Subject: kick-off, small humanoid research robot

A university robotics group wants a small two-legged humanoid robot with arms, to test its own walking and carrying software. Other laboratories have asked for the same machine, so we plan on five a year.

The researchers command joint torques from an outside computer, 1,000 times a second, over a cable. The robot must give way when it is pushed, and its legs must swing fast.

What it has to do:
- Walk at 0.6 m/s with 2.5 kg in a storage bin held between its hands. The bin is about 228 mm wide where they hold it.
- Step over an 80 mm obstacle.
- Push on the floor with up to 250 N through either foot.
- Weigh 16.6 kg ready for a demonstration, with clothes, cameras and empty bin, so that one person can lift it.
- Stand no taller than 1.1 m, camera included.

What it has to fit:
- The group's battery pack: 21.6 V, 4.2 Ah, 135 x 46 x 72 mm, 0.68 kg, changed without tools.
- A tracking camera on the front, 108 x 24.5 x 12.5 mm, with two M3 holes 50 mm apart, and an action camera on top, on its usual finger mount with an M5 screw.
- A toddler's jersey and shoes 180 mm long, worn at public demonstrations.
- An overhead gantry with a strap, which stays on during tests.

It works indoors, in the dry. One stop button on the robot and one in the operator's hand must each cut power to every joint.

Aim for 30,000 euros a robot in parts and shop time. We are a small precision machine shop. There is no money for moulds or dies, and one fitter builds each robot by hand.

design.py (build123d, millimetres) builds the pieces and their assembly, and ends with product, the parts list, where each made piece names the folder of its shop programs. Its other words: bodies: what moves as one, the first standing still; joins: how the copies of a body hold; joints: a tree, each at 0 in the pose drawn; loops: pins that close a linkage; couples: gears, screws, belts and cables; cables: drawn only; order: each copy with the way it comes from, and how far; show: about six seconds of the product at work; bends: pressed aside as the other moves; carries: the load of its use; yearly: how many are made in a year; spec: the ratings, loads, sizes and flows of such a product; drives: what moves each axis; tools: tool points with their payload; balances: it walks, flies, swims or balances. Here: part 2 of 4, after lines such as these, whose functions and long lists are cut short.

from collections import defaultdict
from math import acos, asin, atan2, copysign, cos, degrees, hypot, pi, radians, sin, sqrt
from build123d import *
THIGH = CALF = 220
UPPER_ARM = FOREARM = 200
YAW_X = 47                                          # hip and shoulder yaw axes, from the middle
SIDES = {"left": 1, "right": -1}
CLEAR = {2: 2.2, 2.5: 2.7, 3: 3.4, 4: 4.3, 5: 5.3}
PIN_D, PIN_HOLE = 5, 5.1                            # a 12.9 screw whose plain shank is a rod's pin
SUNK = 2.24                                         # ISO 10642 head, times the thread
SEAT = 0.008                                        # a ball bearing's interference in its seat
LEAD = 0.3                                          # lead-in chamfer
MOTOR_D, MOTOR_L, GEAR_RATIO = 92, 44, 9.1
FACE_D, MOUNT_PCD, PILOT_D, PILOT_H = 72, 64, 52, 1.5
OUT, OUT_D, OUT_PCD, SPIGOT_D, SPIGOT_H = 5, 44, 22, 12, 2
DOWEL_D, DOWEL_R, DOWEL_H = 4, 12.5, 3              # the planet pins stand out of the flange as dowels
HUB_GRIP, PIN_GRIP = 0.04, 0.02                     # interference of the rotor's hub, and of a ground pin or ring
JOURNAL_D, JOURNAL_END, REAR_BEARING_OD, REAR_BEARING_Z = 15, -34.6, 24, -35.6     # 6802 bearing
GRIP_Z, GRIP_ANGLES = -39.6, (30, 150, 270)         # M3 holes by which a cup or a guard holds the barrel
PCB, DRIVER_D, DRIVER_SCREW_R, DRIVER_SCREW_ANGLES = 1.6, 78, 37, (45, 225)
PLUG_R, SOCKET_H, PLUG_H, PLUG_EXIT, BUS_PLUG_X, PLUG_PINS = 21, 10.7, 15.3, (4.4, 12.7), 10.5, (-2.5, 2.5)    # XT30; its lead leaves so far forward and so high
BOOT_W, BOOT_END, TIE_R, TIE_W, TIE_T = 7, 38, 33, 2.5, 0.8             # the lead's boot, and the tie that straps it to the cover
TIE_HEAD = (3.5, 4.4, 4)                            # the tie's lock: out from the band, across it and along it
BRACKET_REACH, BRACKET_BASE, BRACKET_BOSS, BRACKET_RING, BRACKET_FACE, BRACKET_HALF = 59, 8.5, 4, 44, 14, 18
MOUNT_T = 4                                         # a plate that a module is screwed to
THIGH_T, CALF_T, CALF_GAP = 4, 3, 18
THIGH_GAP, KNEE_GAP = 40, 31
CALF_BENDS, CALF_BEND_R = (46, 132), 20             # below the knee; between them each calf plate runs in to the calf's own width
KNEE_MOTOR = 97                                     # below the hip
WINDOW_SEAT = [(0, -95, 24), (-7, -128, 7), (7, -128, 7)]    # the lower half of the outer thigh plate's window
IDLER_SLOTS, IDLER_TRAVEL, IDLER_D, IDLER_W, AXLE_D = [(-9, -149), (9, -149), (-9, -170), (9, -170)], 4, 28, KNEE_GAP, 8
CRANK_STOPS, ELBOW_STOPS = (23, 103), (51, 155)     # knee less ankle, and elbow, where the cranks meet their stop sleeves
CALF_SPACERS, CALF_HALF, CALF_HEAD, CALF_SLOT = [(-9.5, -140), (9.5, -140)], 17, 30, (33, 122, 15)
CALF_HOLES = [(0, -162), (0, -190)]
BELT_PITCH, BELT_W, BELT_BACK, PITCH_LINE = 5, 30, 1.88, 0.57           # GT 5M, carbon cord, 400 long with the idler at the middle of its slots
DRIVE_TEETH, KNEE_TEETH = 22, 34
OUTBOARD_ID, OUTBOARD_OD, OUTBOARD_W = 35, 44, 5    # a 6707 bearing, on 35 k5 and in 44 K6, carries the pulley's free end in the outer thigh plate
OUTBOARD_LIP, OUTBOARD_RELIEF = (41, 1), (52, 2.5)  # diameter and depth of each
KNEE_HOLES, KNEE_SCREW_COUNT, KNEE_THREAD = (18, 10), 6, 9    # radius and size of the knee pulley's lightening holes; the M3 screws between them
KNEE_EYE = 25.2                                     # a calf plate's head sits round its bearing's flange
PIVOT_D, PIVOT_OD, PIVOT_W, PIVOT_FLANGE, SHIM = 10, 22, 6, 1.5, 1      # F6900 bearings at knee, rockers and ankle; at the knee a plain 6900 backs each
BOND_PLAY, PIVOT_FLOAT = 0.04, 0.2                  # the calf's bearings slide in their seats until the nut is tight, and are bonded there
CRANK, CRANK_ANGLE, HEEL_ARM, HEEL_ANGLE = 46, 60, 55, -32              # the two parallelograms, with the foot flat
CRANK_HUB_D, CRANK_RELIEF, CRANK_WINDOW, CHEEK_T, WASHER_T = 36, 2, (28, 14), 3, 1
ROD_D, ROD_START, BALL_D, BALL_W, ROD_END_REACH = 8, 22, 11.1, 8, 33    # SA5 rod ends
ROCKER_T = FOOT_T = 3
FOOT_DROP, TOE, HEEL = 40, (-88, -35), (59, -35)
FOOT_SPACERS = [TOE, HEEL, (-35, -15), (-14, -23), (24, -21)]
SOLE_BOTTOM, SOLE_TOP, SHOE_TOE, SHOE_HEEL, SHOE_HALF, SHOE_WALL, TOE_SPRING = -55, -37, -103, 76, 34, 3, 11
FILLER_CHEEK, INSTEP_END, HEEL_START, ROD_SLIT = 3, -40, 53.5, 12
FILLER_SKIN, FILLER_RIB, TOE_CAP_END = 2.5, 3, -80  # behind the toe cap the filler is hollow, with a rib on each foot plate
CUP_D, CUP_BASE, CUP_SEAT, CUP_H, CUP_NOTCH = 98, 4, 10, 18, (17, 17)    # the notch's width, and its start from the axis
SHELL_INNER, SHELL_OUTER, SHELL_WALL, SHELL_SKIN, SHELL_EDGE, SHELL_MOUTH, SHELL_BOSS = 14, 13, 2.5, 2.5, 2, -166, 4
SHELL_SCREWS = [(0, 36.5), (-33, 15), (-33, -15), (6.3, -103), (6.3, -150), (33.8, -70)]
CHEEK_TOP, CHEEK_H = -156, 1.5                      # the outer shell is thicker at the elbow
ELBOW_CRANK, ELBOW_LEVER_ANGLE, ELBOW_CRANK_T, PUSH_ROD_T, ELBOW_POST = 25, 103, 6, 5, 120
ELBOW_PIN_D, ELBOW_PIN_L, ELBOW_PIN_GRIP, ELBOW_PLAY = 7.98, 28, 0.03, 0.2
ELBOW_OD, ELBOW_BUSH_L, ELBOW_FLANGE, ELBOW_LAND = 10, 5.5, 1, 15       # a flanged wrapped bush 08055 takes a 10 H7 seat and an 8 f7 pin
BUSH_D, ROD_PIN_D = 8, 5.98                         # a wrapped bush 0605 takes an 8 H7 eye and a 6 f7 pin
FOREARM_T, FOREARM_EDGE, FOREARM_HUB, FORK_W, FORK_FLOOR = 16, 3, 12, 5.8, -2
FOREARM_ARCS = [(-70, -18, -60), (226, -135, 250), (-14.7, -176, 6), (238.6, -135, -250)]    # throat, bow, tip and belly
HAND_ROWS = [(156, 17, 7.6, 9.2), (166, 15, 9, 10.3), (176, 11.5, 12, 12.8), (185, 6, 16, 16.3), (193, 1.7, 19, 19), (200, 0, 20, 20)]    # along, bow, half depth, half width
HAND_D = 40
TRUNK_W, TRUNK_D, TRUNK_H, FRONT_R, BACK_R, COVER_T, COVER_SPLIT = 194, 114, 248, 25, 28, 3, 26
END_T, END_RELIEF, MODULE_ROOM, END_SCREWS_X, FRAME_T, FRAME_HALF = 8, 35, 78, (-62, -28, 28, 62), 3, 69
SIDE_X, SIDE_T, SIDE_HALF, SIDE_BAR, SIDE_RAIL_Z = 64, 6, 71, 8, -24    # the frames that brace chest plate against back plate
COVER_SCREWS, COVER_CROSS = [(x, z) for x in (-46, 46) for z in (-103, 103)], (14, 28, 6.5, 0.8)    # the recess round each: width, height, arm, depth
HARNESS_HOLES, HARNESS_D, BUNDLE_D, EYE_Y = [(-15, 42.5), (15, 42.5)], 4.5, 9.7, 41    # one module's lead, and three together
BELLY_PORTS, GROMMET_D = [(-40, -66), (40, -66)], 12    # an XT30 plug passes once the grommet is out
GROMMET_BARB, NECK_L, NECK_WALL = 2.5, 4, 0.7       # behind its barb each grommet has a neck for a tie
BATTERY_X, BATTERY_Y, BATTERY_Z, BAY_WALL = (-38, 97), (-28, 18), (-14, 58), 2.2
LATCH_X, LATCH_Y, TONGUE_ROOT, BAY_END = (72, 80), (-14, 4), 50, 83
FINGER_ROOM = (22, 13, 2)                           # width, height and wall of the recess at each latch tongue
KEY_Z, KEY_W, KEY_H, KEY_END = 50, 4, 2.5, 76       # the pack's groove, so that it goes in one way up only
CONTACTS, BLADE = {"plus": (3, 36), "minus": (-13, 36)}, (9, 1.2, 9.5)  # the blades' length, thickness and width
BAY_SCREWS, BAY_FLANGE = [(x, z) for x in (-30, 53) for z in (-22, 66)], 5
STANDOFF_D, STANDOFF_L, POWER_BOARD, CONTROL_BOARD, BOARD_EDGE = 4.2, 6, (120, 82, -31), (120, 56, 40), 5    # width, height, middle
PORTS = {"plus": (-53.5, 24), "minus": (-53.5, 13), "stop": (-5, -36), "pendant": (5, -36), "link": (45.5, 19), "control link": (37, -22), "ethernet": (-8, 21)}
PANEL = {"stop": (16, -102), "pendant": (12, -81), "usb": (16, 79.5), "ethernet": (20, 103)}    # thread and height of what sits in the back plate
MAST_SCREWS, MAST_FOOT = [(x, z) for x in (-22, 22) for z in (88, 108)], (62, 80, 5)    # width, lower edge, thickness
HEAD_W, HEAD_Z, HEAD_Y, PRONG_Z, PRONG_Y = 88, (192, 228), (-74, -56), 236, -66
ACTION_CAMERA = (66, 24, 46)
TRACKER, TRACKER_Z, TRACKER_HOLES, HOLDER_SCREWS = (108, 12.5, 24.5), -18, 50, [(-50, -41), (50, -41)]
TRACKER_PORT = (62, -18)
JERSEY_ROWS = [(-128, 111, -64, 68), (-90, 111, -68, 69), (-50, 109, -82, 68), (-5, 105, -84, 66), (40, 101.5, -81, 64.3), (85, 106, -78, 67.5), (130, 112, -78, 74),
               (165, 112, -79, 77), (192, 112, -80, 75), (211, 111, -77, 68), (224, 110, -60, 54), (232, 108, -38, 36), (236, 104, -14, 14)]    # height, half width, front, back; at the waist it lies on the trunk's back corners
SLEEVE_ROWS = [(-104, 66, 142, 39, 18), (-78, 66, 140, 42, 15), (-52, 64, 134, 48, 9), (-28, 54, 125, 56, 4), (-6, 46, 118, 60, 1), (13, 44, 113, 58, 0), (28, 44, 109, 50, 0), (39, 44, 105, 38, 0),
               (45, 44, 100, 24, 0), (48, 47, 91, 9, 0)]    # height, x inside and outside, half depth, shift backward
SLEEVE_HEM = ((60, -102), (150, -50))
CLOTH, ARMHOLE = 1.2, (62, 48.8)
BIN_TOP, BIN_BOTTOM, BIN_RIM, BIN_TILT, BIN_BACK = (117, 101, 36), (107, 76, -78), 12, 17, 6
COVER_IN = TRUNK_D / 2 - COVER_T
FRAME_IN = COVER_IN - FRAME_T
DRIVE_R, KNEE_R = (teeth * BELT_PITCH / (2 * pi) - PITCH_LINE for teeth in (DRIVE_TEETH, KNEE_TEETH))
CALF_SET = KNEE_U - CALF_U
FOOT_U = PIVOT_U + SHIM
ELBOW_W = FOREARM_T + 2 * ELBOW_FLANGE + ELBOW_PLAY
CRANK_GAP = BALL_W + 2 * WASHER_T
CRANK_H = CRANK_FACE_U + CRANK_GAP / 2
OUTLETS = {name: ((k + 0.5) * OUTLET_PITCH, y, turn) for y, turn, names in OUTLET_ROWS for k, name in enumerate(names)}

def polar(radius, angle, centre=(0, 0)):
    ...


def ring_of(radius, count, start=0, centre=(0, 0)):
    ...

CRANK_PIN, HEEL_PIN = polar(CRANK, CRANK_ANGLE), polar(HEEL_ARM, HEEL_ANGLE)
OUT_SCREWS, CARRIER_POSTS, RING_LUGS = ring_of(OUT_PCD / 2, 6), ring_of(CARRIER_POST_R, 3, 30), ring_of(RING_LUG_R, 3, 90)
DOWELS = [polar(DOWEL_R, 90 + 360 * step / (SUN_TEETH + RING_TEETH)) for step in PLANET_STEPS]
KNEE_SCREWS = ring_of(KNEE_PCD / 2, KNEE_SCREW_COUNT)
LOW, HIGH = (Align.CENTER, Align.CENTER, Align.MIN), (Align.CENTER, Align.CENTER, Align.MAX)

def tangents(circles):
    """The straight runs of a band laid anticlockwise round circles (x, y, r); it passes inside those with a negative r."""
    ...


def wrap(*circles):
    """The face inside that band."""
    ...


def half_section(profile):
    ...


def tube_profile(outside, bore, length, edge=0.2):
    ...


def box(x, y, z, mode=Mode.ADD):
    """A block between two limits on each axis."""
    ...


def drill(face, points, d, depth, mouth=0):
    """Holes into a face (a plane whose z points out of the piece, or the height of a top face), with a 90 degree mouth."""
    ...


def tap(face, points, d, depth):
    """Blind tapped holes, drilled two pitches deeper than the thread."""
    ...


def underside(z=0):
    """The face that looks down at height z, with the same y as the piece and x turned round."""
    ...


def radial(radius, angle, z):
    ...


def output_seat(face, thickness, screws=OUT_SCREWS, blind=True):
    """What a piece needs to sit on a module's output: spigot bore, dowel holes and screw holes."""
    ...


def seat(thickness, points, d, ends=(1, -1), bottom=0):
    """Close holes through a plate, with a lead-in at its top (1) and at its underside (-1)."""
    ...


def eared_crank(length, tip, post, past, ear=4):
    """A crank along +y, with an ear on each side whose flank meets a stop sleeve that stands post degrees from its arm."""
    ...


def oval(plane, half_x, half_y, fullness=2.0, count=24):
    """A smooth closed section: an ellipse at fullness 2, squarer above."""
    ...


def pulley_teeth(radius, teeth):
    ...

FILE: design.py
def make_outboard_housing():
    """It beds in the lower half of the thigh plate's window, and is bonded there before the belt is tensioned. z = 0 is the bearing's inner face"""
    (lip_bore, lip), (eye, relief) = OUTBOARD_LIP, OUTBOARD_RELIEF
    with BuildPart() as housing:
        with BuildSketch(Plane.XY.offset(-lip)) as outline:
            add(wrap(*[(x, y + KNEE_MOTOR, r - BOND_PLAY) for x, y, r in WINDOW_SEAT]))
        extrude(amount=lip + OUTBOARD_W)
        with BuildSketch(Plane.XY.offset(-lip)):    # the tension cam passes behind its foot
            add(outline.sketch_local)
            Circle(eye / 2, mode=Mode.SUBTRACT)
        extrude(amount=relief, mode=Mode.SUBTRACT)
        chamfer(housing.edges().group_by(Axis.Z)[0], LEAD)
        seat(OUTBOARD_W, [(0, 0)], OUTBOARD_OD - SEAT, [1])
        drill(0, [(0, 0)], lip_bore, lip)
    return housing.part


def make_knee_pulley():
    with BuildPart() as pulley:
        extrude(pulley_teeth(KNEE_R, KNEE_TEETH), amount=KNEE_GAP)
        seat(KNEE_GAP, [(0, 0)], PIVOT_OD + BOND_PLAY)
        for face in (KNEE_GAP, underside()):
            tap(face, KNEE_SCREWS, 3, KNEE_THREAD)
        drill(KNEE_GAP, ring_of(KNEE_HOLES[0], KNEE_SCREW_COUNT, 180 / KNEE_SCREW_COUNT), KNEE_HOLES[1], KNEE_GAP)
    return pulley.part


IDLER_PROFILE = [(8, 6), (9.46, 6), (9.46, 0, LEAD), (IDLER_D / 2, 0, LEAD), (IDLER_D / 2, IDLER_W, LEAD), (9.46, IDLER_W, LEAD), (9.46, IDLER_W - 6), (8, IDLER_W - 6)]


def make_idler():
    with BuildPart() as idler:
        revolve(half_section(IDLER_PROFILE), Axis.Z)
    return idler.part


def make_belt():
    """The idler is on the run that is slack under the robot's weight."""
    def band(out):
        return [(0, -KNEE_MOTOR, DRIVE_R + out), (*IDLER_SLOTS[0], -IDLER_D / 2 - BELT_BACK + out), (0, -THIGH, KNEE_R + out)]
    with BuildPart() as belt:
        with BuildSketch():
            add(wrap(*band(BELT_BACK)))
            add(wrap(*band(0)), mode=Mode.SUBTRACT)
            for start, end in tangents(band(0)):    # teeth on the free runs only
                run = Vector(end) - Vector(start)
                with Locations(*(Vector(start) + run.normalized() * s + run.normalized().rotate(Axis.Z, 90) * 0.5 for s in range(13, int(run.length) - 12, BELT_PITCH))):
                    Circle(1.5)
        extrude(amount=BELT_W / 2, both=True)
    return belt.part


def make_ankle_crank():
    arm = CRANK_H - CRANK_GAP
    with BuildPart() as crank:
        Cylinder(CRANK_HUB_D / 2 - 0.5, CRANK_H, align=LOW)
        extrude(Pos(0, 0, CRANK_RELIEF) * eared_crank(CRANK, 7, 90 - (CRANK_STOPS[1] - CRANK_STOPS[0]) / 2, 2), amount=arm - CRANK_RELIEF)
        output_seat(underside(), CRANK_H, [(-x, y) for x, y in OUT_SCREWS[::2]])
        drill(arm, [(0, CRANK)], PIN_D, arm)
        drill(arm, [(0, CRANK_WINDOW[0])], CRANK_WINDOW[1], arm)
    return crank.part


def make_crank_cheek():
    with BuildPart() as cheek:
        extrude(wrap((0, 0, CRANK_HUB_D / 2), (0, CRANK, 7)), amount=CHEEK_T)
        drill(CHEEK_T, OUT_SCREWS[::2], CLEAR[4], CHEEK_T)
        drill(CHEEK_T, [(0, CRANK)], PIN_HOLE, CHEEK_T)
    return cheek.part


def make_knee_guard():
    top = -MOTOR_L - 8
    with BuildPart() as guard:
        revolve(half_section([(0, top), (MOTOR_D / 2 + 2.5, top, 2), (MOTOR_D / 2 + 2.5, GRIP_Z + 4.5), (MOTOR_D / 2 + 0.2, GRIP_Z + 4.5), (MOTOR_D / 2 + 0.2, top + 2, 1), (0, top + 2)]), Axis.Z)
        box((-60, 60), (4, 60), (top, -MOTOR_L), Mode.SUBTRACT)
        box((-60, 60), (30, 60), (top, 0), Mode.SUBTRACT)
        for angle in GRIP_ANGLES:
            drill(radial(MOTOR_D / 2 + 2.5, angle, GRIP_Z), [(0, 0)], CLEAR[3], 3)
    return guard.part


# ---- Knee, calf and foot
def calf_blank(longer=0):
    """A calf plate's outline, slot and eyes; in the flat, its ankle lies a little further from its knee."""
    top, bottom, width = CALF_SLOT
    with BuildSketch() as blank:
        add(wrap((0, 0, CALF_HEAD), (-CALF_HALF - 30, -40, -30), (0, -CALF - longer, CALF_HALF), (CALF_HALF + 30, -40, -30)))
        with Locations((0, -(top + bottom + longer) / 2)):
            RectangleRounded(width, bottom + longer - top, 6, mode=Mode.SUBTRACT)
        Circle(KNEE_EYE / 2, mode=Mode.SUBTRACT)
        with Locations((0, -CALF - longer)):
            Circle((PIVOT_OD + BOND_PLAY) / 2, mode=Mode.SUBTRACT)
    return blank.sketch


def make_calf_plate():
    """z = 0 is its inner face at the ankle; two slight bends set its head out round the belt."""
    (upper, lower), half = CALF_BENDS, CALF_T / 2
    with BuildPart() as plate:
        with BuildSketch(Plane.YZ):
            with BuildLine():
                FilletPolyline((2 * CALF_HEAD, CALF_SET + half), (-upper, CALF_SET + half), (-lower, half), (-CALF - 2 * CALF_HALF, half), radius=CALF_BEND_R + half)
                offset(amount=half, side=Side.BOTH)
            make_face()
        extrude(amount=2 * CALF_HEAD, both=True)
        extrude(calf_blank(), amount=CALF_SET + CALF_T, mode=Mode.INTERSECT)
        seat(CALF_T, [(0, -CALF)], PIVOT_OD + BOND_PLAY, [1])
        drill(CALF_SET + CALF_T, KNEE_SCREWS, CLEAR[3], CALF_T, 3 * SUNK)
        drill(CALF_T, CALF_SPACERS, CLEAR[4], CALF_T)
        drill(CALF_T, CALF_HOLES, CLEAR[3], CALF_T)
    return plate.part


def make_rocker():
    with BuildPart() as rocker:
        extrude(wrap((0, 0, 16), (*HEEL_PIN, 6), (*CRANK_PIN, 6)), amount=ROCKER_T)
        seat(ROCKER_T, [(0, 0)], PIVOT_OD - SEAT)
        drill(ROCKER_T, [HEEL_PIN, CRANK_PIN], PIN_HOLE, ROCKER_T)
        drill(ROCKER_T, [(32, 5)], CLEAR[3], ROCKER_T)
    return rocker.part


def foot_outline(grow=0):
    lug = FOOT_DROP + TOE[1]
    circles = [(0, 0, 19), (-82, 50, -75), (*TOE, lug), (-62, -8, 31), (-10, -110, -80), (38, -14, 25), (*HEEL, lug), (*HEEL_PIN, 6), (57, 9, -33)]
    return wrap(*[(x, y, r + grow) for x, y, r in circles])


def make_foot_plate():
    with BuildPart() as plate:
        extrude(foot_outline(), amount=FOOT_T)
        seat(FOOT_T, [(0, 0)], PIVOT_D)
        drill(FOOT_T, FOOT_SPACERS, CLEAR[4], FOOT_T)
        drill(FOOT_T, [HEEL_PIN], PIN_HOLE, FOOT_T)
    return plate.part


PIVOT_HEAD, PIVOT_THREAD, PIVOT_KEY = (16, 6), 11, (5, 3.5)


def pivot_profile(stack):
    """A shoulder bolt: the head bears at z = 0, and the M8 nut squeezes the stack before it meets the shoulder."""
    (head, high), shank, end = PIVOT_HEAD, PIVOT_D / 2 - 0.01, -stack + 0.5
    return [(0, high), (head / 2, high, 0.6), (head / 2, 0, 0.2), (shank, 0), (shank, end, 0.5), (3.1, end), (3.1, end - 2.5), (4, end - 2.5), (4, -stack - PIVOT_THREAD, 0.9), (0, -stack - PIVOT_THREAD)]


def make_pivot(stack):
    with BuildPart() as pivot:
        revolve(half_section(pivot_profile(stack)), Axis.Z)
        with BuildSketch(Plane.XY.offset(PIVOT_HEAD[1])):
            RegularPolygon(PIVOT_KEY[0] / 2, 6, major_radius=False)
        extrude(amount=-PIVOT_KEY[1], mode=Mode.SUBTRACT)
        drill(PIVOT_HEAD[1], [(0, 0)], PIVOT_KEY[0], PIVOT_KEY[1] + 1)
    return pivot.part


ROD_L, ROD_THREAD = THIGH - 2 * ROD_START, 13


def make_rod():
    with BuildPart() as rod:
        revolve(half_section(tube_profile(ROD_D, 0, ROD_L, 0.5)), Axis.Z)
        tap(ROD_L, [(0, 0)], PIN_D, ROD_THREAD)
        tap(underside(), [(0, 0)], PIN_D, ROD_THREAD)
    return rod.part


def make_rod_end():
    """The eye lies about z, the M5 shank points to -y."""
    with BuildPart() as end:
        Cylinder(9, 6)
        with BuildSketch(Plane.XZ):
            Circle(PIN_D / 2)
        extrude(amount=ROD_END_REACH)
        Sphere(BALL_D / 2 + 0.03, mode=Mode.SUBTRACT)
    return end.part


def make_rod_ball():
    with BuildPart() as ball:
        Sphere(BALL_D / 2)
        Cylinder(BALL_D, BALL_W, mode=Mode.INTERSECT)
        Cylinder(PIN_D / 2 + 0.02, BALL_W, mode=Mode.SUBTRACT)
    return ball.part


FLANGED = {"F6900": (PIVOT_D, 13.8, 19, PIVOT_OD, PIVOT_W, 25, PIVOT_FLANGE)}    # bore, over the inner ring, inside the outer, outside, width, flange, its thickness


def make_flanged_ring(name, outer):
    """The flange's outer face is z = 0, the body lies below."""
    (bore, land, lip, outside, _, flange, _), width, thick = (size / 2 for size in FLANGED[name]), FLANGED[name][4], FLANGED[name][6]
    race = [(land + 0.05 * outer + out, z - width / 2) for out, z in ((0, -1), (0.9, 0), (0, 1))]
    profile = ([(race[0][0], -0.3), (lip, -0.3), (lip, 0), (flange, 0), (flange, -thick), (outside, -thick), (outside, -width, LEAD), (lip, -width), (lip, 0.3 - width), (race[0][0], 0.3 - width), *race]
               if outer else [(bore, 0), (bore, -width), (land, -width), *race, (land, 0)])
    with BuildPart() as ring:
        revolve(half_section(profile), Axis.Z)
    return ring.part


def shoe_section(z, toe, heel, half):
    return oval(Plane((0, (toe + heel) / 2, z), x_dir=(0, 1, 0), z_dir=(0, 0, 1)), (heel - toe) / 2, half, 3.2)


def under_welt(z):
    """All that lies below a line of the sole, which curls up toward the toe."""
    tip, ball = (SHOE_TOE - 2, z + TOE_SPRING), (-40, z)
    with BuildSketch(Plane.YZ) as below:
        with BuildLine():
            TangentArc(ball, tip, tangent=(-1, 0))
            Polyline(tip, (tip[0], -70), (90, -70), (90, z), ball)
        make_face()
    return extrude(below.sketch, amount=40, both=True, mode=Mode.PRIVATE)


def make_shoe_sole():    # one last for both feet
    def wall(inset):
        return shoe_section(SOLE_BOTTOM - 1, SHOE_TOE + inset, SHOE_HEEL - inset, SHOE_HALF - inset)
    above, below = under_welt(SOLE_TOP), under_welt(SOLE_BOTTOM)
    upper_edge, lower_edge = under_welt(SOLE_TOP - 4), under_welt(SOLE_TOP - 5.2)
    with BuildPart() as groove:    # the line round the sole
        add(upper_edge)
        add(lower_edge, mode=Mode.SUBTRACT)
        extrude(wall(0.7), amount=40, mode=Mode.SUBTRACT)
    with BuildPart() as sole:
        extrude(wall(0), amount=40)
        add(above, mode=Mode.INTERSECT)
        add(below, mode=Mode.SUBTRACT)
        add(groove.part, mode=Mode.SUBTRACT)
        extrude(shoe_section(-FOOT_DROP, SHOE_TOE + SHOE_WALL, SHOE_HEEL - SHOE_WALL, SHOE_HALF - SHOE_WALL), amount=20, mode=Mode.SUBTRACT)
    return sole.part


SHOE_ROWS = [(-38, -102.5, 33.6, 2.4), (-28, -102, 33.5, 2.6), (-19, -91, 33.3, 6), (-10, -71, 33, 7), (1, -51, 32.5, 6), (13, -39, 31.5, 4.5), (27, -30, 30, 4), (42, -23, 28, 4)]    # height, front, half width, front wall


def shoe_inside(less=0):
    return [shoe_section(z - 2.5 * (k == 0), front + wall + less, SHOE_HEEL - SHOE_WALL - 0.1 * (z - SOLE_TOP) - less, half - 2.4 - less) for k, (z, front, half, wall) in enumerate(SHOE_ROWS)]


def make_shoe_upper():
    def last(grow):
        return [shoe_section(z, front - grow, SHOE_HEEL - 0.5 - 0.1 * (z - SOLE_TOP), half + grow) for z, front, half, _ in SHOE_ROWS]
    welt = under_welt(SOLE_TOP)
    with BuildPart() as strap:    # the hook-and-loop strap over the instep
        loft(last(1.6))
        with BuildSketch(Plane.YZ):
            Polygon((-66, 2), (-36, -30), (-20, -22), (-50, 14), align=None)
        extrude(amount=40, both=True, mode=Mode.INTERSECT)
    with BuildPart() as seams:    # of the vamp and of the heel counter
        loft(last(0.7))
        with BuildSketch(Plane.YZ):
            Polygon((-16, -36), (-14, -36), (-22, 6), (-24, 6), align=None)
            Polygon((36, -36), (38, -36), (46, 0), (44, 0), align=None)
        extrude(amount=40, both=True, mode=Mode.INTERSECT)
    with BuildPart() as upper:
        loft(last(0))
        add(seams.part)
        add(strap.part)
        loft(shoe_inside(), mode=Mode.SUBTRACT)
        add(welt, mode=Mode.SUBTRACT)
        with BuildSketch(Plane.YZ):    # the collar: tongue, quarters, and a heel that is trodden down
            with BuildLine():
                FilletPolyline((-60, 37), (-9, 37), (-20, 17), (-30, 2), (-27, 0), (-6, 14), (21, 11), (31, -7), (52, -14), (90, -14), (90, 60), (-60, 60), radius=[1, 6, 20, 0.5, 0.5, 14, 12, 14, 20, 1, 1, 1], close=True)
            make_face()
        extrude(amount=40, both=True, mode=Mode.SUBTRACT)
        box((-ROD_SLIT / 2, ROD_SLIT / 2), (50, 90), (SOLE_TOP + 3, 0), Mode.SUBTRACT)    # slit for the lower rod
    return upper.part


def shoe_filler(y, screws, opening):
    """The shoe's inside between two limits of y, forked over the foot plates, with a seat for the screw on each side."""
    side, (along, level) = FOOT_U + FOOT_T, screws
    loft(shoe_inside(0.3))
    box((-40, 40), y, (-FOOT_DROP, 40), Mode.INTERSECT)
    box((-side, side), *opening, Mode.SUBTRACT)
    for s in SIDES.values():
        box((s * (side + FILLER_CHEEK), s * 40), (along - 4.5, along + 4.5), (-50, level + 4.5), Mode.SUBTRACT)
    drill(Plane.YZ.offset(40), [screws], 4.5, 80)


def make_shoe_filler():    # fills toe cap and instep, so that the shoe's strap closes on it
    plates, side = Plane.YZ * foot_outline(0.2), FOOT_U + FOOT_T
    with BuildPart() as hollow:
        loft([Pos(0, FILLER_SKIN, -1) * row for row in shoe_inside(0.3 + FILLER_SKIN)])
        box((-40, 40), (TOE_CAP_END, 0), (-50, 40), Mode.INTERSECT)
        for s in SIDES.values():
            box((s * (side - FILLER_RIB / 2), s * (side + FILLER_RIB / 2)), (TOE_CAP_END, 0), (-50, 40), Mode.SUBTRACT)
    with BuildPart() as filler:
        shoe_filler((SHOE_TOE + SHOE_WALL + 0.2, INSTEP_END), TOE, ((TOE[0] - 5.3, 0), (-50, -28)))
        extrude(plates, amount=side, both=True, mode=Mode.SUBTRACT)
        add(hollow.part, mode=Mode.SUBTRACT)
    return filler.part


def make_heel_filler():    # fills the heel counter
    with BuildPart() as filler:
        shoe_filler((HEEL_START, SHOE_HEEL), HEEL, ((0, HEEL[0] + 5.3), (-50, 0)))
        box((-40, 40), (0, 90), (-16, 50), Mode.SUBTRACT)
        box((-ROD_SLIT / 2, ROD_SLIT / 2), (0, 90), (SOLE_TOP + 3, 0), Mode.SUBTRACT)
    return filler.part


# ---- Arm
CUP_PROFILE = [(SPIGOT_D / 2 + 0.01, 0, LEAD), (CUP_D / 2, 0, 1.5), (CUP_D / 2, CUP_H, 0.5), (MOTOR_D / 2 + 0.03, CUP_H, 0.5), (MOTOR_D / 2 + 0.03, CUP_SEAT), (45.2, CUP_SEAT), (45.2, CUP_BASE), (SPIGOT_D / 2 + 0.01, CUP_BASE)]
CUP_SCREW_Z = CUP_SEAT + MOTOR_L + GRIP_Z


def plug_way():    # the elbow module's plug stands in it, and its lead leaves under the cup's rim
    width, start = CUP_NOTCH
    with BuildSketch() as notch:
        with Locations((0, start + 20)):
            RectangleRounded(width, 40, 3.5)
    return notch.sketch


def make_shoulder_cup():
    with BuildPart() as cup:
        revolve(half_section(CUP_PROFILE), Axis.Z)
        drill(CUP_BASE, OUT_SCREWS, CLEAR[4], CUP_BASE)
        drill(CUP_BASE, DOWELS, DOWEL_D + 0.05, CUP_BASE)
        drill(CUP_BASE, [polar(31, angle) for angle in (30, 150, 210, 270, 330)], 20, CUP_BASE)
        extrude(plug_way(), amount=CUP_SEAT, mode=Mode.SUBTRACT)
        for angle in GRIP_ANGLES:
            drill(radial(CUP_D / 2, angle, CUP_SCREW_Z), [(0, 0)], CLEAR[3], 4)
    return cup.part


def arm_outline(inset=0):
    return wrap((0, 0, 42 - inset), (-98, -103, -99 - inset), (-58, -150, -60 - inset), (0, -UPPER_ARM, 13 - inset), (4, -176, 30 - inset))


def arm_cavity():
    with BuildSketch() as cavity:
        add(arm_outline(SHELL_WALL))
        with Locations(*SHELL_SCREWS):
            Circle(SHELL_BOSS, mode=Mode.SUBTRACT)
        fillet(cavity.vertices().filter_by(lambda v: any(abs(hypot(v.X - x, v.Y - y) - SHELL_BOSS) < 0.01 and abs(v.Y - y) > 0.01 for x, y in SHELL_SCREWS)), 2.6)
        with Locations((0, SHELL_MOUTH - 30)):
            Rectangle(100, 60)
    return cavity.sketch


def arm_shell(depth, floor):
    """A half of the upper arm, open toward +z, with a land for the elbow's bush."""
    extrude(arm_outline(), amount=depth)
    extrude(Pos(0, 0, floor) * arm_cavity(), amount=depth, mode=Mode.SUBTRACT)
    with Locations((0, -UPPER_ARM, floor)):
        Cylinder(ELBOW_LAND / 2, depth - floor - ELBOW_W / 2, align=LOW)


ELBOW_POSTS, ELBOW_MOUNTS = ([polar(MOUNT_PCD / 2, angle) for angle in range(-120, 181, 60) if (abs(angle) == ELBOW_POST) == post] for post in (True, False))

def make_inner_arm_shell(side=1):
    with BuildPart() as shell:
        arm_shell(SHELL_INNER, MOUNT_T)
        seat(MOUNT_T, [(0, 0)], PILOT_D, [-1])
        drill(MOUNT_T, ELBOW_MOUNTS, CLEAR[4], MOUNT_T, 4 * SUNK)
        drill(MOUNT_T, ELBOW_POSTS, CLEAR[4], MOUNT_T)
        seat(SHELL_INNER - ELBOW_W / 2, [(0, -UPPER_ARM)], ELBOW_PIN_D - ELBOW_PIN_GRIP, [1])
        tap(SHELL_INNER, SHELL_SCREWS, 2.5, 8)
        if side < 0:
            mirror(about=Plane.YZ, mode=Mode.REPLACE)
    return shell.part


def make_outer_arm_shell(side=1):
    with BuildPart() as shell:
        arm_shell(SHELL_OUTER, SHELL_SKIN)
        fillet(shell.edges().group_by(Axis.Z)[0], SHELL_EDGE)
        with BuildSketch():
            add(arm_outline(SHELL_EDGE + 0.5))
            with Locations((0, CHEEK_TOP - 40)):
                Rectangle(100, 80, mode=Mode.INTERSECT)
        extrude(amount=-CHEEK_H)
        seat(CHEEK_H + SHELL_OUTER - ELBOW_W / 2, [(0, -UPPER_ARM)], ELBOW_PIN_D + 0.02, [1], -CHEEK_H)
        drill(underside(), [(-x, y) for x, y in SHELL_SCREWS], CLEAR[2.5], SHELL_OUTER, 2.5 * SUNK)
        if side > 0:
            mirror(about=Plane.YZ, mode=Mode.REPLACE)
    return shell.part


def make_elbow_crank():
    with BuildPart() as crank:
        extrude(eared_crank(ELBOW_CRANK, 6.5, ELBOW_POST - (ELBOW_STOPS[1] - ELBOW_STOPS[0]) / 2, 1), amount=ELBOW_CRANK_T)
        output_seat(ELBOW_CRANK_T, ELBOW_CRANK_T, OUT_SCREWS[::2], blind=False)
        drill(ELBOW_CRANK_T, OUT_SCREWS[::2], CLEAR[4], ELBOW_CRANK_T, 4 * SUNK)
        seat(ELBOW_CRANK_T, [(0, ELBOW_CRANK)], ROD_PIN_D - PIN_GRIP, [1])
    return crank.part


CRANK_PIN_HEAD = SHELL_OUTER - SHELL_SKIN - PUSH_ROD_T / 2 - 0.8    # the outer shell keeps the pin from walking out
CRANK_PIN_PROFILE = [(0, CRANK_PIN_HEAD), (4.5, CRANK_PIN_HEAD, 0.4), (4.5, 0), (ROD_PIN_D / 2, 0), (ROD_PIN_D / 2, -PUSH_ROD_T - ELBOW_CRANK_T - 0.7, 0.4), (0, -PUSH_ROD_T - ELBOW_CRANK_T - 0.7)]


def make_crank_pin():
    with BuildPart() as pin:
        revolve(half_section(CRANK_PIN_PROFILE), Axis.Z)
    return pin.part


def make_push_rod():
    with BuildPart() as rod:
        extrude(wrap((0, 0, 7), (-14, -11, -10), (-14, 11 - UPPER_ARM, -10), (0, -UPPER_ARM, 7), (14, 11 - UPPER_ARM, -10), (14, -11, -10)), amount=PUSH_ROD_T)
        seat(PUSH_ROD_T, [(0, 0), (0, -UPPER_ARM)], BUSH_D, [1])
    return rod.part


def hand_section(along, bow, deep, wide, fullness):
    return oval(Plane((-bow, -along, 0), x_dir=(1, 0, 0), z_dir=(0, -1, 0)), deep, wide, fullness)


LEVER_PIN = polar(ELBOW_CRANK, ELBOW_LEVER_ANGLE)


def forearm_beam():
    with BuildPart() as beam:
        extrude(wrap((*LEVER_PIN, 7), (0, 0, FOREARM_HUB), *FOREARM_ARCS, (0, 0, FOREARM_HUB)), amount=FOREARM_T / 2, both=True)
        fillet(beam.edges().filter_by(Axis.Z, reverse=True), FOREARM_EDGE)
    return beam.part


def make_forearm():    # of one thickness from hub to tip
    beam, side = forearm_beam(), FOREARM_T / 2
    with BuildPart() as forearm:
        add(beam)
        box((-30, 30), (FORK_FLOOR, 40), (-FORK_W / 2, FORK_W / 2), Mode.SUBTRACT)    # fork for the push rod
        for face in (side, underside(-side)):
            drill(face, [(0, 0)], ELBOW_OD, side + 1, ELBOW_OD + 2 * ELBOW_FLANGE)    # the chamfer clears the bend of the bush's flange
        seat(FOREARM_T, [LEVER_PIN], ROD_PIN_D - PIN_GRIP, [1], -side)
    return forearm.part


def make_elbow_bush():
    """The flange's outer face is z = 0, the body lies below"""
    bore, outside = (ELBOW_PIN_D + 0.04) / 2, (ELBOW_OD + 0.03) / 2
    with BuildPart() as bush:
        revolve(half_section([(bore, 0, ELBOW_FLANGE), (ELBOW_LAND / 2, 0), (ELBOW_LAND / 2, -ELBOW_FLANGE), (outside, -ELBOW_FLANGE), (outside, -ELBOW_BUSH_L, LEAD), (bore, -ELBOW_BUSH_L)]), Axis.Z)
    return bush.part


def make_hand():
    beam = forearm_beam()
    ball = [(FOREARM + HAND_D / 2 * sin(radians(a)), 0, HAND_D / 2 * cos(radians(a)), HAND_D / 2 * cos(radians(a))) for a in (20, 40, 58, 72, 83)]
    with BuildPart() as hand:
        loft([hand_section(*row, fullness) for row, fullness in zip(HAND_ROWS + ball, (4, 3, 2.4, *[2] * 8))])
        add(beam, mode=Mode.SUBTRACT)
    return hand.part


# ---- Trunk
def trunk_outline(inset=0):
    x, y = TRUNK_W / 2, TRUNK_D / 2
    return wrap((FRONT_R - x, FRONT_R - y, FRONT_R - inset), (x - FRONT_R, FRONT_R - y, FRONT_R - inset), (x - BACK_R, y - BACK_R, BACK_R - inset), (BACK_R - x, y - BACK_R, BACK_R - inset))


def make_end_plate():
    """Pelvis and shoulder plate: z = 0 is the outer face."""
    with BuildPart() as plate:
        with BuildSketch():
            add(trunk_outline(COVER_T + 0.3))
            Rectangle(TRUNK_W, 2 * FRAME_IN, mode=Mode.INTERSECT)
        extrude(amount=END_T)
        box((-TRUNK_W, TRUNK_W), (-END_RELIEF, END_RELIEF), (MOUNT_T, END_T), Mode.SUBTRACT)
        for x in (-YAW_X, YAW_X):
            drill(END_T, [(x, 0)], MODULE_ROOM, END_T - MOUNT_T)
            seat(MOUNT_T, [(x, 0)], PILOT_D, [1])
            drill(MOUNT_T, ring_of(MOUNT_PCD / 2, 6, 0, (x, 0)), CLEAR[4], MOUNT_T)
        drill(END_T, HARNESS_HOLES, GROMMET_D, END_T)
        drill(END_T, [(0, EYE_Y)], 6, END_T)
        for way in (-1, 1):
            tap(Plane((0, way * FRAME_IN, END_T / 2), x_dir=(1, 0, 0), z_dir=(0, way, 0)), [(x, 0) for x in END_SCREWS_X], 3, 8)
    return plate.part


FRAME_SCREWS = [(x, z) for x in END_SCREWS_X for z in (END_T / 2 - TRUNK_H / 2, TRUNK_H / 2 - END_T / 2)]

SIDE_LEVELS = (SIDE_BAR / 2 - SIDE_HALF, SIDE_RAIL_Z, SIDE_HALF - SIDE_BAR / 2)
SIDE_SCREWS = [(s * SIDE_X, z) for s in SIDES.values() for z in SIDE_LEVELS]


def board_holes(board, shift=0):
    width, height, _ = board
    return [(x * (width / 2 - BOARD_EDGE), shift + y * (height / 2 - BOARD_EDGE)) for x in (-1, 1) for y in (-1, 1)]


STANDOFFS = [hole for board in (POWER_BOARD, CONTROL_BOARD) for hole in board_holes(board, board[2])]


def frame_plate(windows):
    """X is the robot's x and Y its z; the robot's front lies toward +Z."""
    with BuildSketch() as blank:
        RectangleRounded(2 * FRAME_HALF, TRUNK_H, 2)
        for x, z, width, height in windows:
            with Locations((x, z)):
                RectangleRounded(width, height, 6, mode=Mode.SUBTRACT)
    extrude(blank.sketch, amount=FRAME_T)
    drill(FRAME_T, COVER_SCREWS, 3, FRAME_T)


def make_chest_plate():
    with BuildPart() as plate:
        frame_plate([(0, 22, 110, 70), (0, -78, 54, 64), (0, 86, 28, 44), (0, -30, 40, 18)])
        drill(FRAME_T, FRAME_SCREWS + SIDE_SCREWS, CLEAR[3], FRAME_T, 3 * SUNK)
        drill(FRAME_T, MAST_SCREWS + BAY_SCREWS + HOLDER_SCREWS, 3, FRAME_T)
        drill(FRAME_T, BELLY_PORTS, GROMMET_D + 6, FRAME_T)
    return plate.part


def make_back_plate():    # open under the boards' pins
    with BuildPart() as plate:
        frame_plate([(0, -31, 94, 78), (0, -31, 116, 58), (0, 41, 94, 52), (0, 40, 116, 32), (-42, -88, 36, 16), (42, -88, 36, 16), (-42, 88, 36, 16), (42, 88, 36, 16)])
        drill(underside(), FRAME_SCREWS + SIDE_SCREWS, CLEAR[3], FRAME_T, 3 * SUNK)
        drill(FRAME_T, STANDOFFS, STANDOFF_D - 0.03, FRAME_T)
        for d, z in PANEL.values():
            drill(FRAME_T, [(0, z)], d + 0.2, FRAME_T)
    return plate.part


def make_side_frame():
    """It takes the trunk's fore-and-aft shear between the yaw modules; the battery bay passes its upper window. X is the robot's y"""
    with BuildPart() as frame:
        with BuildSketch():
            Rectangle(2 * FRAME_IN, 2 * SIDE_HALF)
            for low, high in zip(SIDE_LEVELS, SIDE_LEVELS[1:]):
                with Locations((0, (low + high) / 2)):
                    RectangleRounded(2 * (FRAME_IN - SIDE_BAR), high - low - SIDE_BAR, 8, mode=Mode.SUBTRACT)
        extrude(amount=SIDE_T)
        for way in (-1, 1):
            tap(Plane((way * FRAME_IN, 0, SIDE_T / 2), x_dir=(0, 1, 0), z_dir=(way, 0, 0)), [(z, 0) for z in SIDE_LEVELS], 3, 8.5)
    return frame.part


FRONT = Plane((0, -TRUNK_D / 2, 0), x_dir=(1, 0, 0), z_dir=(0, -1, 0))
BACK = Plane((0, TRUNK_D / 2, 0), x_dir=(-1, 0, 0), z_dir=(0, 1, 0))
VENTS_Z = (-96, -72, -34, 76, 100)


def cover_wall(y0, y1):
    with BuildSketch() as wall:
        add(trunk_outline())
        add(trunk_outline(COVER_T), mode=Mode.SUBTRACT)
        with Locations((0, (y0 + y1) / 2)):
            Rectangle(TRUNK_W + 2, y1 - y0, mode=Mode.INTERSECT)
    extrude(wall.sketch, amount=TRUNK_H / 2, both=True)


def make_front_cover():
    with BuildPart() as cover:
        cover_wall(-TRUNK_D, COVER_SPLIT - 0.2)
        with BuildSketch(FRONT):    # raised panel with two ribs
            with Locations((0, -103)):
                RectangleRounded(60, 40, 5)
        extrude(amount=1)
        with BuildSketch(FRONT):
            with Locations((-13, -106), (13, -106)):
                RectangleRounded(14, 30, 3)
        extrude(amount=3)
        width, edge, _ = MAST_FOOT
        box((-width / 2 - 0.4, width / 2 + 0.4), (-TRUNK_D, 0), (edge - 0.4, TRUNK_H), Mode.SUBTRACT)
        (wide, high, wall), latch = FINGER_ROOM, sum(LATCH_Y) / 2
        for z, way in zip(BATTERY_Z, (-1, 1)):    # a recess for a fingertip at each of the pack's latch tongues
            box((BAY_END + 0.5, TRUNK_W / 2 - 1), (latch - wide / 2 - wall, latch + wide / 2 + wall), (z, z + way * (high + wall)))
            box((BAY_END + 0.5 + wall, TRUNK_W), (latch - wide / 2, latch + wide / 2), (z, z + way * high), Mode.SUBTRACT)
        box((0, TRUNK_W), (BATTERY_Y[0] - 0.6, BATTERY_Y[1] + 0.6), (BATTERY_Z[0] - 1.1, BATTERY_Z[1] + 1.1), Mode.SUBTRACT)
        with BuildSketch(Plane.YZ):
            with Locations(*[(y, z) for y in (-19, 11) for z in VENTS_Z]):
                SlotOverall(20, 3.5)
        extrude(amount=TRUNK_W, both=True, mode=Mode.SUBTRACT)
        for s in SIDES.values():    # seam across each flank
            box((s * (TRUNK_W / 2 - 0.8), s * TRUNK_W), (-30, COVER_SPLIT), (-47, -45.8), Mode.SUBTRACT)
        across_x, up_z, arm, deep = COVER_CROSS
        with BuildSketch(FRONT):
            with Locations(*COVER_SCREWS):
                SlotOverall(across_x, arm)
                SlotOverall(up_z, arm, rotation=90)
        extrude(amount=-deep, mode=Mode.SUBTRACT)
        drill(FRONT, COVER_SCREWS + HOLDER_SCREWS, CLEAR[3], COVER_T)
        drill(FRONT, BELLY_PORTS, GROMMET_D, COVER_T)
        drill(BACK.offset(-TRUNK_D + COVER_T), [(-x, z) for x, z in BAY_SCREWS], 5, 1.2)    # room for the screw tips
        drill(FRONT, [(TRACKER_PORT[0] + 11, TRACKER_PORT[1])], 11, 10)
    return cover.part


def make_back_cover():
    with BuildPart() as cover:
        cover_wall(COVER_SPLIT + 0.2, TRUNK_D)
        with BuildSketch(BACK):    # vents over the boards
            with Locations(*[(x, z) for x in (-24, 24) for z in range(-60, 61, 10)]):
                SlotOverall(36, 3.5)
        extrude(amount=-COVER_T, mode=Mode.SUBTRACT)
        drill(BACK, COVER_SCREWS, CLEAR[3], COVER_T)
        for d, z in PANEL.values():
            drill(BACK, [(0, z)], d + 8, COVER_T)
    return cover.part


CONTACT_FLANGE, CONTACT_TAIL = (1.2, 12, 15), (12, 6, 10)    # along the pack, width and height


def make_battery_bay():
    (x0, x1), (y0, y1), (z0, z1), play = BATTERY_X, BATTERY_Y, BATTERY_Z, 0.3
    wall, ribs_end = BAY_WALL + play, SIDE_X - SIDE_T / 2 - 1
    with BuildPart() as bay:
        box((x0 - 3, BAY_END), (y0 - wall, y1 + wall), (z0 - wall, z1 + wall))
        for z, way in ((z0, -1), (z1, 1)):
            box((x0 - 3, ribs_end), (-FRAME_IN, y0), (z + way * play, z + way * wall))
            box((x0 - 3, ribs_end), (-FRAME_IN, -FRAME_IN + BAY_FLANGE), (z + way * play, z + way * 13))
        box((x0, x1), (y0 - play, y1 + play), (z0 - play, z1 + play), Mode.SUBTRACT)
        box((x0, KEY_END - 1), (y0 - wall, y0 + KEY_H - play), (KEY_Z - KEY_W / 2 + 0.4, KEY_Z + KEY_W / 2 - 0.4))
        box((LATCH_X[0] - 4, LATCH_X[1] + 0.1), LATCH_Y, (z0 - 5, z1 + 5), Mode.SUBTRACT)
        box((x0 + 14, 56), (y0 - 5, y1 + 5), (z0 + 14, z1 - 14), Mode.SUBTRACT)
        for y, z in CONTACTS.values():    # each contact's flange lies inside the wall, against the push of the pack
            for deep, wide, high in (CONTACT_FLANGE, CONTACT_TAIL):
                box((x0 - deep, x0), (y - wide / 2 - 0.1, y + wide / 2 + 0.1), (z - high / 2 - 0.1, z + high / 2 + 0.1), Mode.SUBTRACT)
        drill(Plane.XZ.offset(FRAME_IN), BAY_SCREWS, CLEAR[3], BAY_FLANGE)
    return bay.part


def make_battery():
    (x0, x1), (y0, y1), (z0, z1) = BATTERY_X, BATTERY_Y, BATTERY_Z
    with BuildPart() as battery:
        with BuildSketch(Plane.YZ.offset(x0)):
            with Locations(((y0 + y1) / 2, (z0 + z1) / 2)):
                RectangleRounded(y1 - y0, z1 - z0, 3)
        extrude(amount=x1 - x0)
        for z, way in ((z0, -1), (z1, 1)):    # two latch tongues, pressed in at the face to let go
            box((TONGUE_ROOT, x1), LATCH_Y, (z - way * 1.5, z - way * 4), Mode.SUBTRACT)
            for y in (LATCH_Y[0], LATCH_Y[1] - 1):
                box((TONGUE_ROOT, x1), (y, y + 1), (z, z - way * 4), Mode.SUBTRACT)
            for x in (x1 - 1.5, x1 - 5):    # ridges for the fingertips to pull on
                box((x, x + 1.5), (LATCH_Y[0] + 1, LATCH_Y[1] - 1), (z, z + way * 1.2))
            with BuildSketch(Plane.XZ.offset(-3)):
                Polygon((LATCH_X[0], z), (LATCH_X[1], z), (LATCH_X[1], z + way * 0.85), align=None)
            extrude(amount=16, dir=(0, -1, 0))
        box((x0, KEY_END), (y0, y0 + KEY_H), (KEY_Z - KEY_W / 2, KEY_Z + KEY_W / 2), Mode.SUBTRACT)
        long, thick, wide = BLADE
        for y, z in CONTACTS.values():    # its sprung sockets grip the blades' faces
            box((x0, x0 + long + 1), (y - thick / 2 + 0.01, y + thick / 2 - 0.01), (z - wide / 2 - 0.6, z + wide / 2 + 0.6), Mode.SUBTRACT)
        face = Plane.YZ.offset(x1)
        drill(face, [(y, 22) for y in (-21, -16, -11, -6)], 3, 0.6)
        drill(face, [(7, 22)], 10, 0.8)
    return battery.part


def make_battery_contact():
    long, thick, wide = BLADE
    with BuildPart() as contact:
        with BuildSketch():
            Polygon((0, -thick / 2), (long - 1.5, -thick / 2), (long, -0.2), (long, 0.2), (long - 1.5, thick / 2), (0, thick / 2), align=None)
        extrude(amount=wide / 2, both=True)
        for deep, across_y, high in (CONTACT_FLANGE, CONTACT_TAIL):
            box((-deep, 0), (-across_y / 2, across_y / 2), (-high / 2, high / 2))
    return contact.part


def make_board(board):
    with BuildPart() as pcb:
        with BuildSketch():
            RectangleRounded(*board[:2], 3)
        extrude(amount=PCB)
        drill(PCB, board_holes(board), 3.2, PCB)
        if board is POWER_BOARD:
            drill(PCB, [(s * x + pin, y) for x, y, _ in OUTLETS.values() for s in SIDES.values() for pin in PLUG_PINS], 1.8, PCB)
            drill(PCB, [PORTS["plus"], PORTS["minus"]], 4.4, PCB)
    return pcb.part


def make_mast():
    width, edge, thick = MAST_FOOT
    back, (y0, y1), (z0, z1) = -COVER_IN, HEAD_Y, HEAD_Z
    with BuildPart() as mast:
        with BuildSketch(Plane.XZ.offset(-back)):
            with Locations((0, (edge + 132) / 2)):
                RectangleRounded(width, 132 - edge, 5)
        extrude(amount=thick)
        with BuildSketch(Plane.YZ):
            Polygon((back - 1, edge + 6), (back - 1, 132), (y1, 150), (y1, z0 + 2), (y0 + 3, z0 + 2), (back - thick - 5, 120), (back - thick, edge + 6), align=None)
        extrude(amount=15, both=True)
        box((-7, 7), (y0, 0), (150, z0 - 6), Mode.SUBTRACT)
        with BuildSketch(Plane.YZ):    # a window through both cheeks
            with Locations((y1 - 6.5, 168)):
                SlotOverall(34, 4.5, rotation=90)
        extrude(amount=15, both=True, mode=Mode.SUBTRACT)
        with BuildSketch(Plane.XZ.offset(-y1)):
            add(wrap((-HEAD_W / 2 + 4, z1 - 4, 4), (-HEAD_W / 2 + 8, z0 + 8, 8), (HEAD_W / 2 - 8, z0 + 8, 8), (HEAD_W / 2 - 4, z1 - 4, 4)))
        extrude(amount=y1 - y0)
        with BuildSketch(Plane.XZ.offset(-y1)):    # hollow from behind
            with Locations((-23, 208), (23, 208)):
                RectangleRounded(32, 22, 4)
        extrude(amount=y1 - y0 - 3, mode=Mode.SUBTRACT)
        with BuildSketch(Plane.YZ):    # three prongs of the action camera's standard mount
            with Locations((PRONG_Y, PRONG_Z)):
                Circle(7.5)
            with Locations((PRONG_Y, (PRONG_Z + z1 - 1) / 2)):
                Rectangle(15, PRONG_Z - z1 + 1)
        extrude(amount=7.5, both=True)
        for s in SIDES.values():
            box((s * 1.45, s * 4.55), (y0, y1), (z1, 250), Mode.SUBTRACT)
        drill(Plane.YZ.offset(8), [(PRONG_Y, PRONG_Z)], CLEAR[5], 16)
        drill(Plane.XZ.offset(-y0), [(0, z1 - 7)], 6.5, y1 - y0)
        drill(Plane.XZ.offset(-back + thick), MAST_SCREWS, CLEAR[3], thick)
    return mast.part


def make_action_camera():
    """The origin is the middle of its mounting fingers."""
    (width, depth, height), base = ACTION_CAMERA, 8.5
    with BuildPart() as camera:
        with BuildSketch(Plane.XZ.offset(-depth / 2 + 2)):
            with Locations((0, base + height / 2)):
                RectangleRounded(width, height, 7)
        extrude(amount=depth)
        fillet(camera.edges().filter_by(Axis.Y, reverse=True), 2)
        front = Plane.XZ.offset(depth / 2 + 2)
        with BuildSketch(front):
            with Locations((16, base + height - 17)):
                RectangleRounded(31, 31, 6)
        extrude(amount=5)
        drill(front.offset(5), [(16, base + height - 17)], 13, 1.5, 15)
        with BuildSketch(front):
            with Locations((-17, base + 25)):
                RectangleRounded(17, 19, 1.5)
        extrude(amount=-0.6, mode=Mode.SUBTRACT)
        with BuildSketch(Plane.XY.offset(base + height)):
            with Locations((-16, -2)):
                RectangleRounded(13, 11, 3)
        extrude(amount=0.8)
        for x in (-4.5, 1.5):
            with BuildSketch(Plane.YZ.offset(x)):
                Circle(7.5)
                with Locations((0, base / 2)):
                    Rectangle(15, base)
                Circle(2.6, mode=Mode.SUBTRACT)
            extrude(amount=3)
    return camera.part


def make_thumb_screw():
    with BuildPart() as screw:
        revolve(half_section([(0, -20), (2.5, -20, 0.5), (2.5, 0), (5, 0), (5, 20), (6.5, 22), (6.5, 34, 2), (0, 34)]), Axis.Z)
        with Locations((0, 0, 28)):
            Box(19, 5, 10)
    return screw.part


HOLDER_BACK = 7


def make_tracker_holder():
    """z = 0 lies on the front cover; y = 0 is the camera's middle."""
    width, depth, height = TRACKER
    with BuildPart() as holder:
        with BuildSketch():
            with Locations((0, -7.5)):
                RectangleRounded(width + 8, 44, 3)
        extrude(amount=3)
        with BuildSketch():
            RectangleRounded(width + 8, height + 4.5, 3)
        extrude(amount=HOLDER_BACK + depth - 3)
        with BuildSketch(Plane.XY.offset(HOLDER_BACK)):
            RectangleRounded(width + 0.6, height + 0.6, 4)
            with Locations((width / 2, 0)):
                Rectangle(12, 12)
        extrude(amount=depth, mode=Mode.SUBTRACT)
        drill(HOLDER_BACK, [(x, 0) for x in (-TRACKER_HOLES / 2, TRACKER_HOLES / 2)], CLEAR[3], HOLDER_BACK)
        drill(underside(), [(x, 0) for x in (-TRACKER_HOLES / 2, TRACKER_HOLES / 2)], 6.5, 2.5)
        drill(3, [(x, z - TRACKER_Z) for x, z in HOLDER_SCREWS], CLEAR[3], 3)
    return holder.part


def make_tracker():
    width, depth, height = TRACKER
    with BuildPart() as camera:
        with BuildSketch():
            RectangleRounded(width, height, 4)
        extrude(amount=depth)
        drill(depth, [(-20, 0), (44, 0)], 11, 1, 13)
        drill(underside(), [(x, 0) for x in (-TRACKER_HOLES / 2, TRACKER_HOLES / 2)], 3, 5)
    return camera.part


def make_stop_button():
    with BuildPart() as button:
        revolve(half_section([(0, -27), (8, -27, 1), (8, 0), (11, 0), (11, 5), (6, 5), (6, 9), (12, 9), (12, 16, 3), (0, 16)]), Axis.Z)
    return button.part


def make_panel_socket(d, deep, mouth):
    wide, high = mouth
    with BuildPart() as socket:
        revolve(half_section([(0, -deep), (d / 2, -deep, 1), (d / 2, 0), (d / 2 + 2, 0), (d / 2 + 2, 4, 0.6), (0, 4)]), Axis.Z)
        with BuildSketch(Plane.XY.offset(4)):
            RectangleRounded(wide, high, min(1.5, high / 3))
        extrude(amount=-10, mode=Mode.SUBTRACT)
    return socket.part


def make_panel_nut(d):
    with BuildPart() as nut:
        Cylinder(d / 2 + 2.5, 3, align=LOW)
        drill(3, [(0, 0)], d, 3)
    return nut.part


def make_grommet(wall, bore):
    """Slit, to go round the harness; the hole closes it on the leads, which relieves the plugs inside."""
    r, neck, barb = GROMMET_D / 2, bore / 2 + NECK_WALL, -wall - GROMMET_BARB
    with BuildPart() as grommet:
        revolve(half_section([(bore / 2, 2), (r + 1.5, 2, 0.8), (r + 1.5, 0), (r, 0), (r, -wall), (r + 0.8, -wall), (r - 0.4, barb), (neck, barb), (neck, barb - NECK_L), (bore / 2, barb - NECK_L)]), Axis.Z)
        box((-0.1, 0.1), (0, GROMMET_D), (barb - NECK_L, 3), Mode.SUBTRACT)
    return grommet.part


def make_grommet_tie(wall, bore):
    """It draws a grommet's neck tight on the leads: a pull on a service loop ends here"""
    (out, across_band, along_band), neck, barb = TIE_HEAD, bore / 2 + NECK_WALL, -wall - GROMMET_BARB
    with BuildPart() as tie:
        with BuildSketch(Plane.XY.offset(barb - across_band / 2)):
            Circle(neck + TIE_T)
            Circle(neck, mode=Mode.SUBTRACT)
        extrude(amount=TIE_W / 2, both=True)
        with Locations((neck + 0.1, 0, barb)):
            Box(out, along_band, across_band, align=(Align.MIN, Align.CENTER, Align.MAX))
    return tie.part


EYE_Z, EYE_R, EYE_WIRE, STRAP_W, STRAP_L = 15, 10, 3, 20, 215


def make_eye_bolt():
    with BuildPart() as bolt:
        revolve(half_section([(0, -10), (3, -10, 0.5), (3, 0), (6.4, 0), (6.4, 3), (4, 6), (0, 6)]), Axis.Z)
        with Locations(Plane.YZ.offset(0) * Pos(0, EYE_Z)):
            Torus(EYE_R, EYE_WIRE)
    return bolt.part


def make_strap():
    """A sewn loop of webbing, folded narrow between the shoulders; the origin is the middle of the eye's wire."""
    with BuildPart() as strap:
        with BuildSketch(Plane.XZ):
            add(wrap((0, 0, 4.8), (11.6, 16, -10), (21.6, 92, -20), (0, 130, 7), (0, STRAP_L, 8), (0, 130, 7), (-21.6, 92, -20), (-11.6, 16, -10)))
            Circle(3.4, mode=Mode.SUBTRACT)
            add(wrap((0, 102, 0.4), (0, 130, 5.6), (0, STRAP_L, 6.6), (0, 130, 5.6)), mode=Mode.SUBTRACT)
        extrude(amount=STRAP_W / 2, both=True)
        for way in (-1, 1):
            box((-10, 10), (way * 3, way * STRAP_W), (-10, 86), Mode.SUBTRACT)
    return strap.part


# ---- What it wears and carries
SHOULDER_Z = TRUNK_H / 2 + OUT - MOUNT_T + BRACKET_REACH


def make_jersey():
    def section(z, half, front, back, inset):
        return oval(Plane.XY.shift_origin((0, (front + back) / 2, 0)).offset(z), half - inset, (back - front) / 2 - inset, 4.2, 32)
    with BuildPart() as seams:    # the neckband, and the yoke's seams from it to the sleeves
        loft([section(*row, -0.9) for row in JERSEY_ROWS])
        with BuildSketch(Plane.XZ):
            Polygon((0, 182), (57, 201), (97, 186), (97, 189), (59, 204), (66, 230), (-66, 230), (-59, 204), (-97, 189), (-97, 186), (-57, 201), align=None)
        extrude(amount=100, mode=Mode.INTERSECT)
    with BuildPart() as jersey:
        loft([section(*row, 0) for row in JERSEY_ROWS])
        add(seams.part)
        loft([section(z - CLOTH * (z > 200 or z < -100), half, front, back, CLOTH) for z, half, front, back in JERSEY_ROWS], mode=Mode.SUBTRACT)
        with BuildSketch(Plane.YZ.offset(-150), Plane.YZ.offset(98)):
            with Locations((0, SHOULDER_Z)):
                Ellipse(*ARMHOLE)
            with Locations((0, SHOULDER_Z - MOTOR_D / 2)):
                Rectangle(100, 10, align=(Align.CENTER, Align.MAX), mode=Mode.SUBTRACT)
        extrude(amount=52, mode=Mode.SUBTRACT)
        with BuildSketch(Plane.XZ):    # V neck
            Polygon((0, 197), (47, 212), (56, 245), (-56, 245), (-47, 212), align=None)
        extrude(amount=100, mode=Mode.SUBTRACT)
        with BuildSketch(Plane.XY.offset(200)):
            Ellipse(54, 58)
        extrude(amount=50, mode=Mode.SUBTRACT)
        with BuildSketch(Plane.YZ):    # the hem rides up in front
            Polygon((-100, -52), (-66, -56), (-38, -92), (-20, -80), (-18, -135), (-100, -135), align=None)
        extrude(amount=150, both=True, mode=Mode.SUBTRACT)
        with BuildSketch(Plane.XZ):    # a window for the tracking camera's lenses
            with Locations((12, TRACKER_Z)):
                RectangleRounded(130, 40, 12)
        extrude(amount=100, mode=Mode.SUBTRACT)
        with BuildSketch(Plane.XZ):    # openings for the stop button and the tether
            with Locations((0, -135)):
                Ellipse(75, 70)
            with Locations((0, (PANEL["usb"][1] + PANEL["ethernet"][1]) / 2)):
                SlotOverall(54, 30, rotation=90)
        extrude(amount=-100, mode=Mode.SUBTRACT)
    return jersey.part


def make_jersey_sleeve(side):
    """In the upper arm's frame, with x from the yaw axis."""
    def section(z, inside, outside, deep, shift, inset):
        return oval(Plane(((inside + outside) / 2, shift, z), x_dir=(1, 0, 0), z_dir=(0, 0, 1)), (outside - inside) / 2 - inset, deep - inset, 3)
    with BuildPart() as hem:
        loft([section(*row, -0.8) for row in SLEEVE_ROWS])
        with BuildSketch(Plane.XZ):
            Polygon(*[(x, z + 14) for x, z in SLEEVE_HEM], *[(x, z - 1) for x, z in SLEEVE_HEM[::-1]], align=None)
        extrude(amount=80, both=True, mode=Mode.INTERSECT)
    with BuildPart() as sleeve:
        loft([section(*row, 0) for row in SLEEVE_ROWS])
        add(hem.part)
        loft([section(z - CLOTH * (z > 30 or z < -100), *row, CLOTH) for z, *row in SLEEVE_ROWS], mode=Mode.SUBTRACT)
        drill(Plane.YZ.offset(66), [(0, 0)], MOTOR_D, 30)
        with BuildSketch(Plane.XZ):
            Polygon(*SLEEVE_HEM, (150, -120), (60, -120), align=None)
        extrude(amount=80, both=True, mode=Mode.SUBTRACT)
        if side < 0:
            mirror(about=Plane.YZ, mode=Mode.REPLACE)
    return sleeve.part


def make_bin():
    def section(half_x, half_y, z, grow):
        return Pos(0, 0, z) * RectangleRounded(2 * (half_x + grow), 2 * (half_y + grow), 20 + grow, mode=Mode.PRIVATE)
    (x, y, top), (x0, y0, bottom), skirt = BIN_TOP, BIN_BOTTOM, 15.7
    outside, inside = [section(x0, y0, bottom, 0), section(x, y, top, 0)], [section(x0, y0, bottom + 1.5, -1.2), section(x, y, top, -1.5)]
    rim, channel = section(x, y, top, BIN_RIM), section(x, y, top - 1.5, BIN_RIM - 1.5)
    proud = [section(x0, y0, bottom, 1.2), section(x, y, top - 1, 1.2)]
    with BuildPart() as ribs:
        loft(proud)
        with BuildSketch(Plane.XY.offset(bottom)):
            with Locations((-70, 0), (70, 0)):
                Rectangle(3, 3 * y)
            with Locations((0, -40), (0, 40)):
                Rectangle(3 * x, 3)
        extrude(amount=top - bottom, mode=Mode.INTERSECT)
    with BuildPart() as tub:
        extrude(rim, amount=-skirt)
        fillet(tub.edges().group_by(Axis.Z)[-1], 3)
        extrude(channel, amount=-skirt, mode=Mode.SUBTRACT)
        loft(outside)
        add(ribs.part)
        with BuildSketch(Plane.XY.offset(bottom)):    # feet
            with GridLocations(2 * x0 - 40, 2 * y0 - 40, 2, 2):
                RectangleRounded(14, 10, 3)
        extrude(amount=-1.5)
        loft(inside, mode=Mode.SUBTRACT)
    return tub.part


# ---- Standard parts
def make_screw(kind, d, length):
    """ISO 4762 cap, ISO 7380 button, ISO 10642 countersunk or ISO 7045 pan head."""
    head, high, key = {("cap", 4): (7, 4, 3), ("cap", 5): (8.5, 5, 4), ("button", 3): (5.7, 1.65, 2), ("button", 4): (7.6, 2.2, 2.5), ("pan", 2): (4, 1.6, 2)}.get((kind, d), (SUNK * d, 0, 0.62 * d))
    top = {"cap": [(d / 2, 0), (head / 2, 0), (head / 2, high, 0.35), (0, high)], "pan": [(d / 2, 0), (head / 2, 0), (head / 2, high, 0.7), (0, high)],
           "button": [(d / 2, 0), (head / 2, 0), (head / 2, 0.15 * high), (0.45 * head, 0.4 * high), (0.33 * head, 0.78 * high), (0.21 * head, high), (0, high)],
           "sunk": [(d / 2, (d - head) / 2), (head / 2, 0), (0, 0)]}[kind]
    with BuildPart() as screw:
        revolve(half_section([(0, -length), (d / 2, -length, 0.11 * d), *top]), Axis.Z)
        with BuildSketch(Plane.XY.offset(high)):
            if kind == "pan":
                Rectangle(key, key / 4)
                Rectangle(key / 4, key)
            else:
                RegularPolygon(key / 2, 6, major_radius=False)
        extrude(amount=-0.35 * d, mode=Mode.SUBTRACT)
    return screw.part


def make_nut(d, flats, high, collar=0):
    with BuildPart() as nut:
        with BuildSketch():
            RegularPolygon(flats / 2, 6, major_radius=False)
        extrude(amount=high)
        revolve(half_section(tube_profile(1.18 * flats, 0, high, 0.08 * flats)), Axis.Z, mode=Mode.INTERSECT)
        if collar:
            with Locations((0, 0, high)):
                Cone(0.47 * flats, 0.4 * flats, collar, align=LOW)
        drill(high + collar, [(0, 0)], d, high + collar)
    return nut.part


BEARINGS = {"684": (4, 5.6, 9, 4), "6802": (JOURNAL_D, 17.9, REAR_BEARING_OD, 5), "698": (8, 11.5, 19, 6),    # bore, over the inner ring, outside, width
            "6900": (PIVOT_D, 13.8, PIVOT_OD, PIVOT_W), "6707": (OUTBOARD_ID, 37.6, OUTBOARD_OD, OUTBOARD_W)}


def make_bearing_ring(name, outer):
    bore, land, outside, width = BEARINGS[name]
    with BuildPart() as ring:
        revolve(half_section(tube_profile(outside, land + 0.1, width, 0.15) if outer else tube_profile(land, bore, width, 0.05)), Axis.Z)
    return ring.part
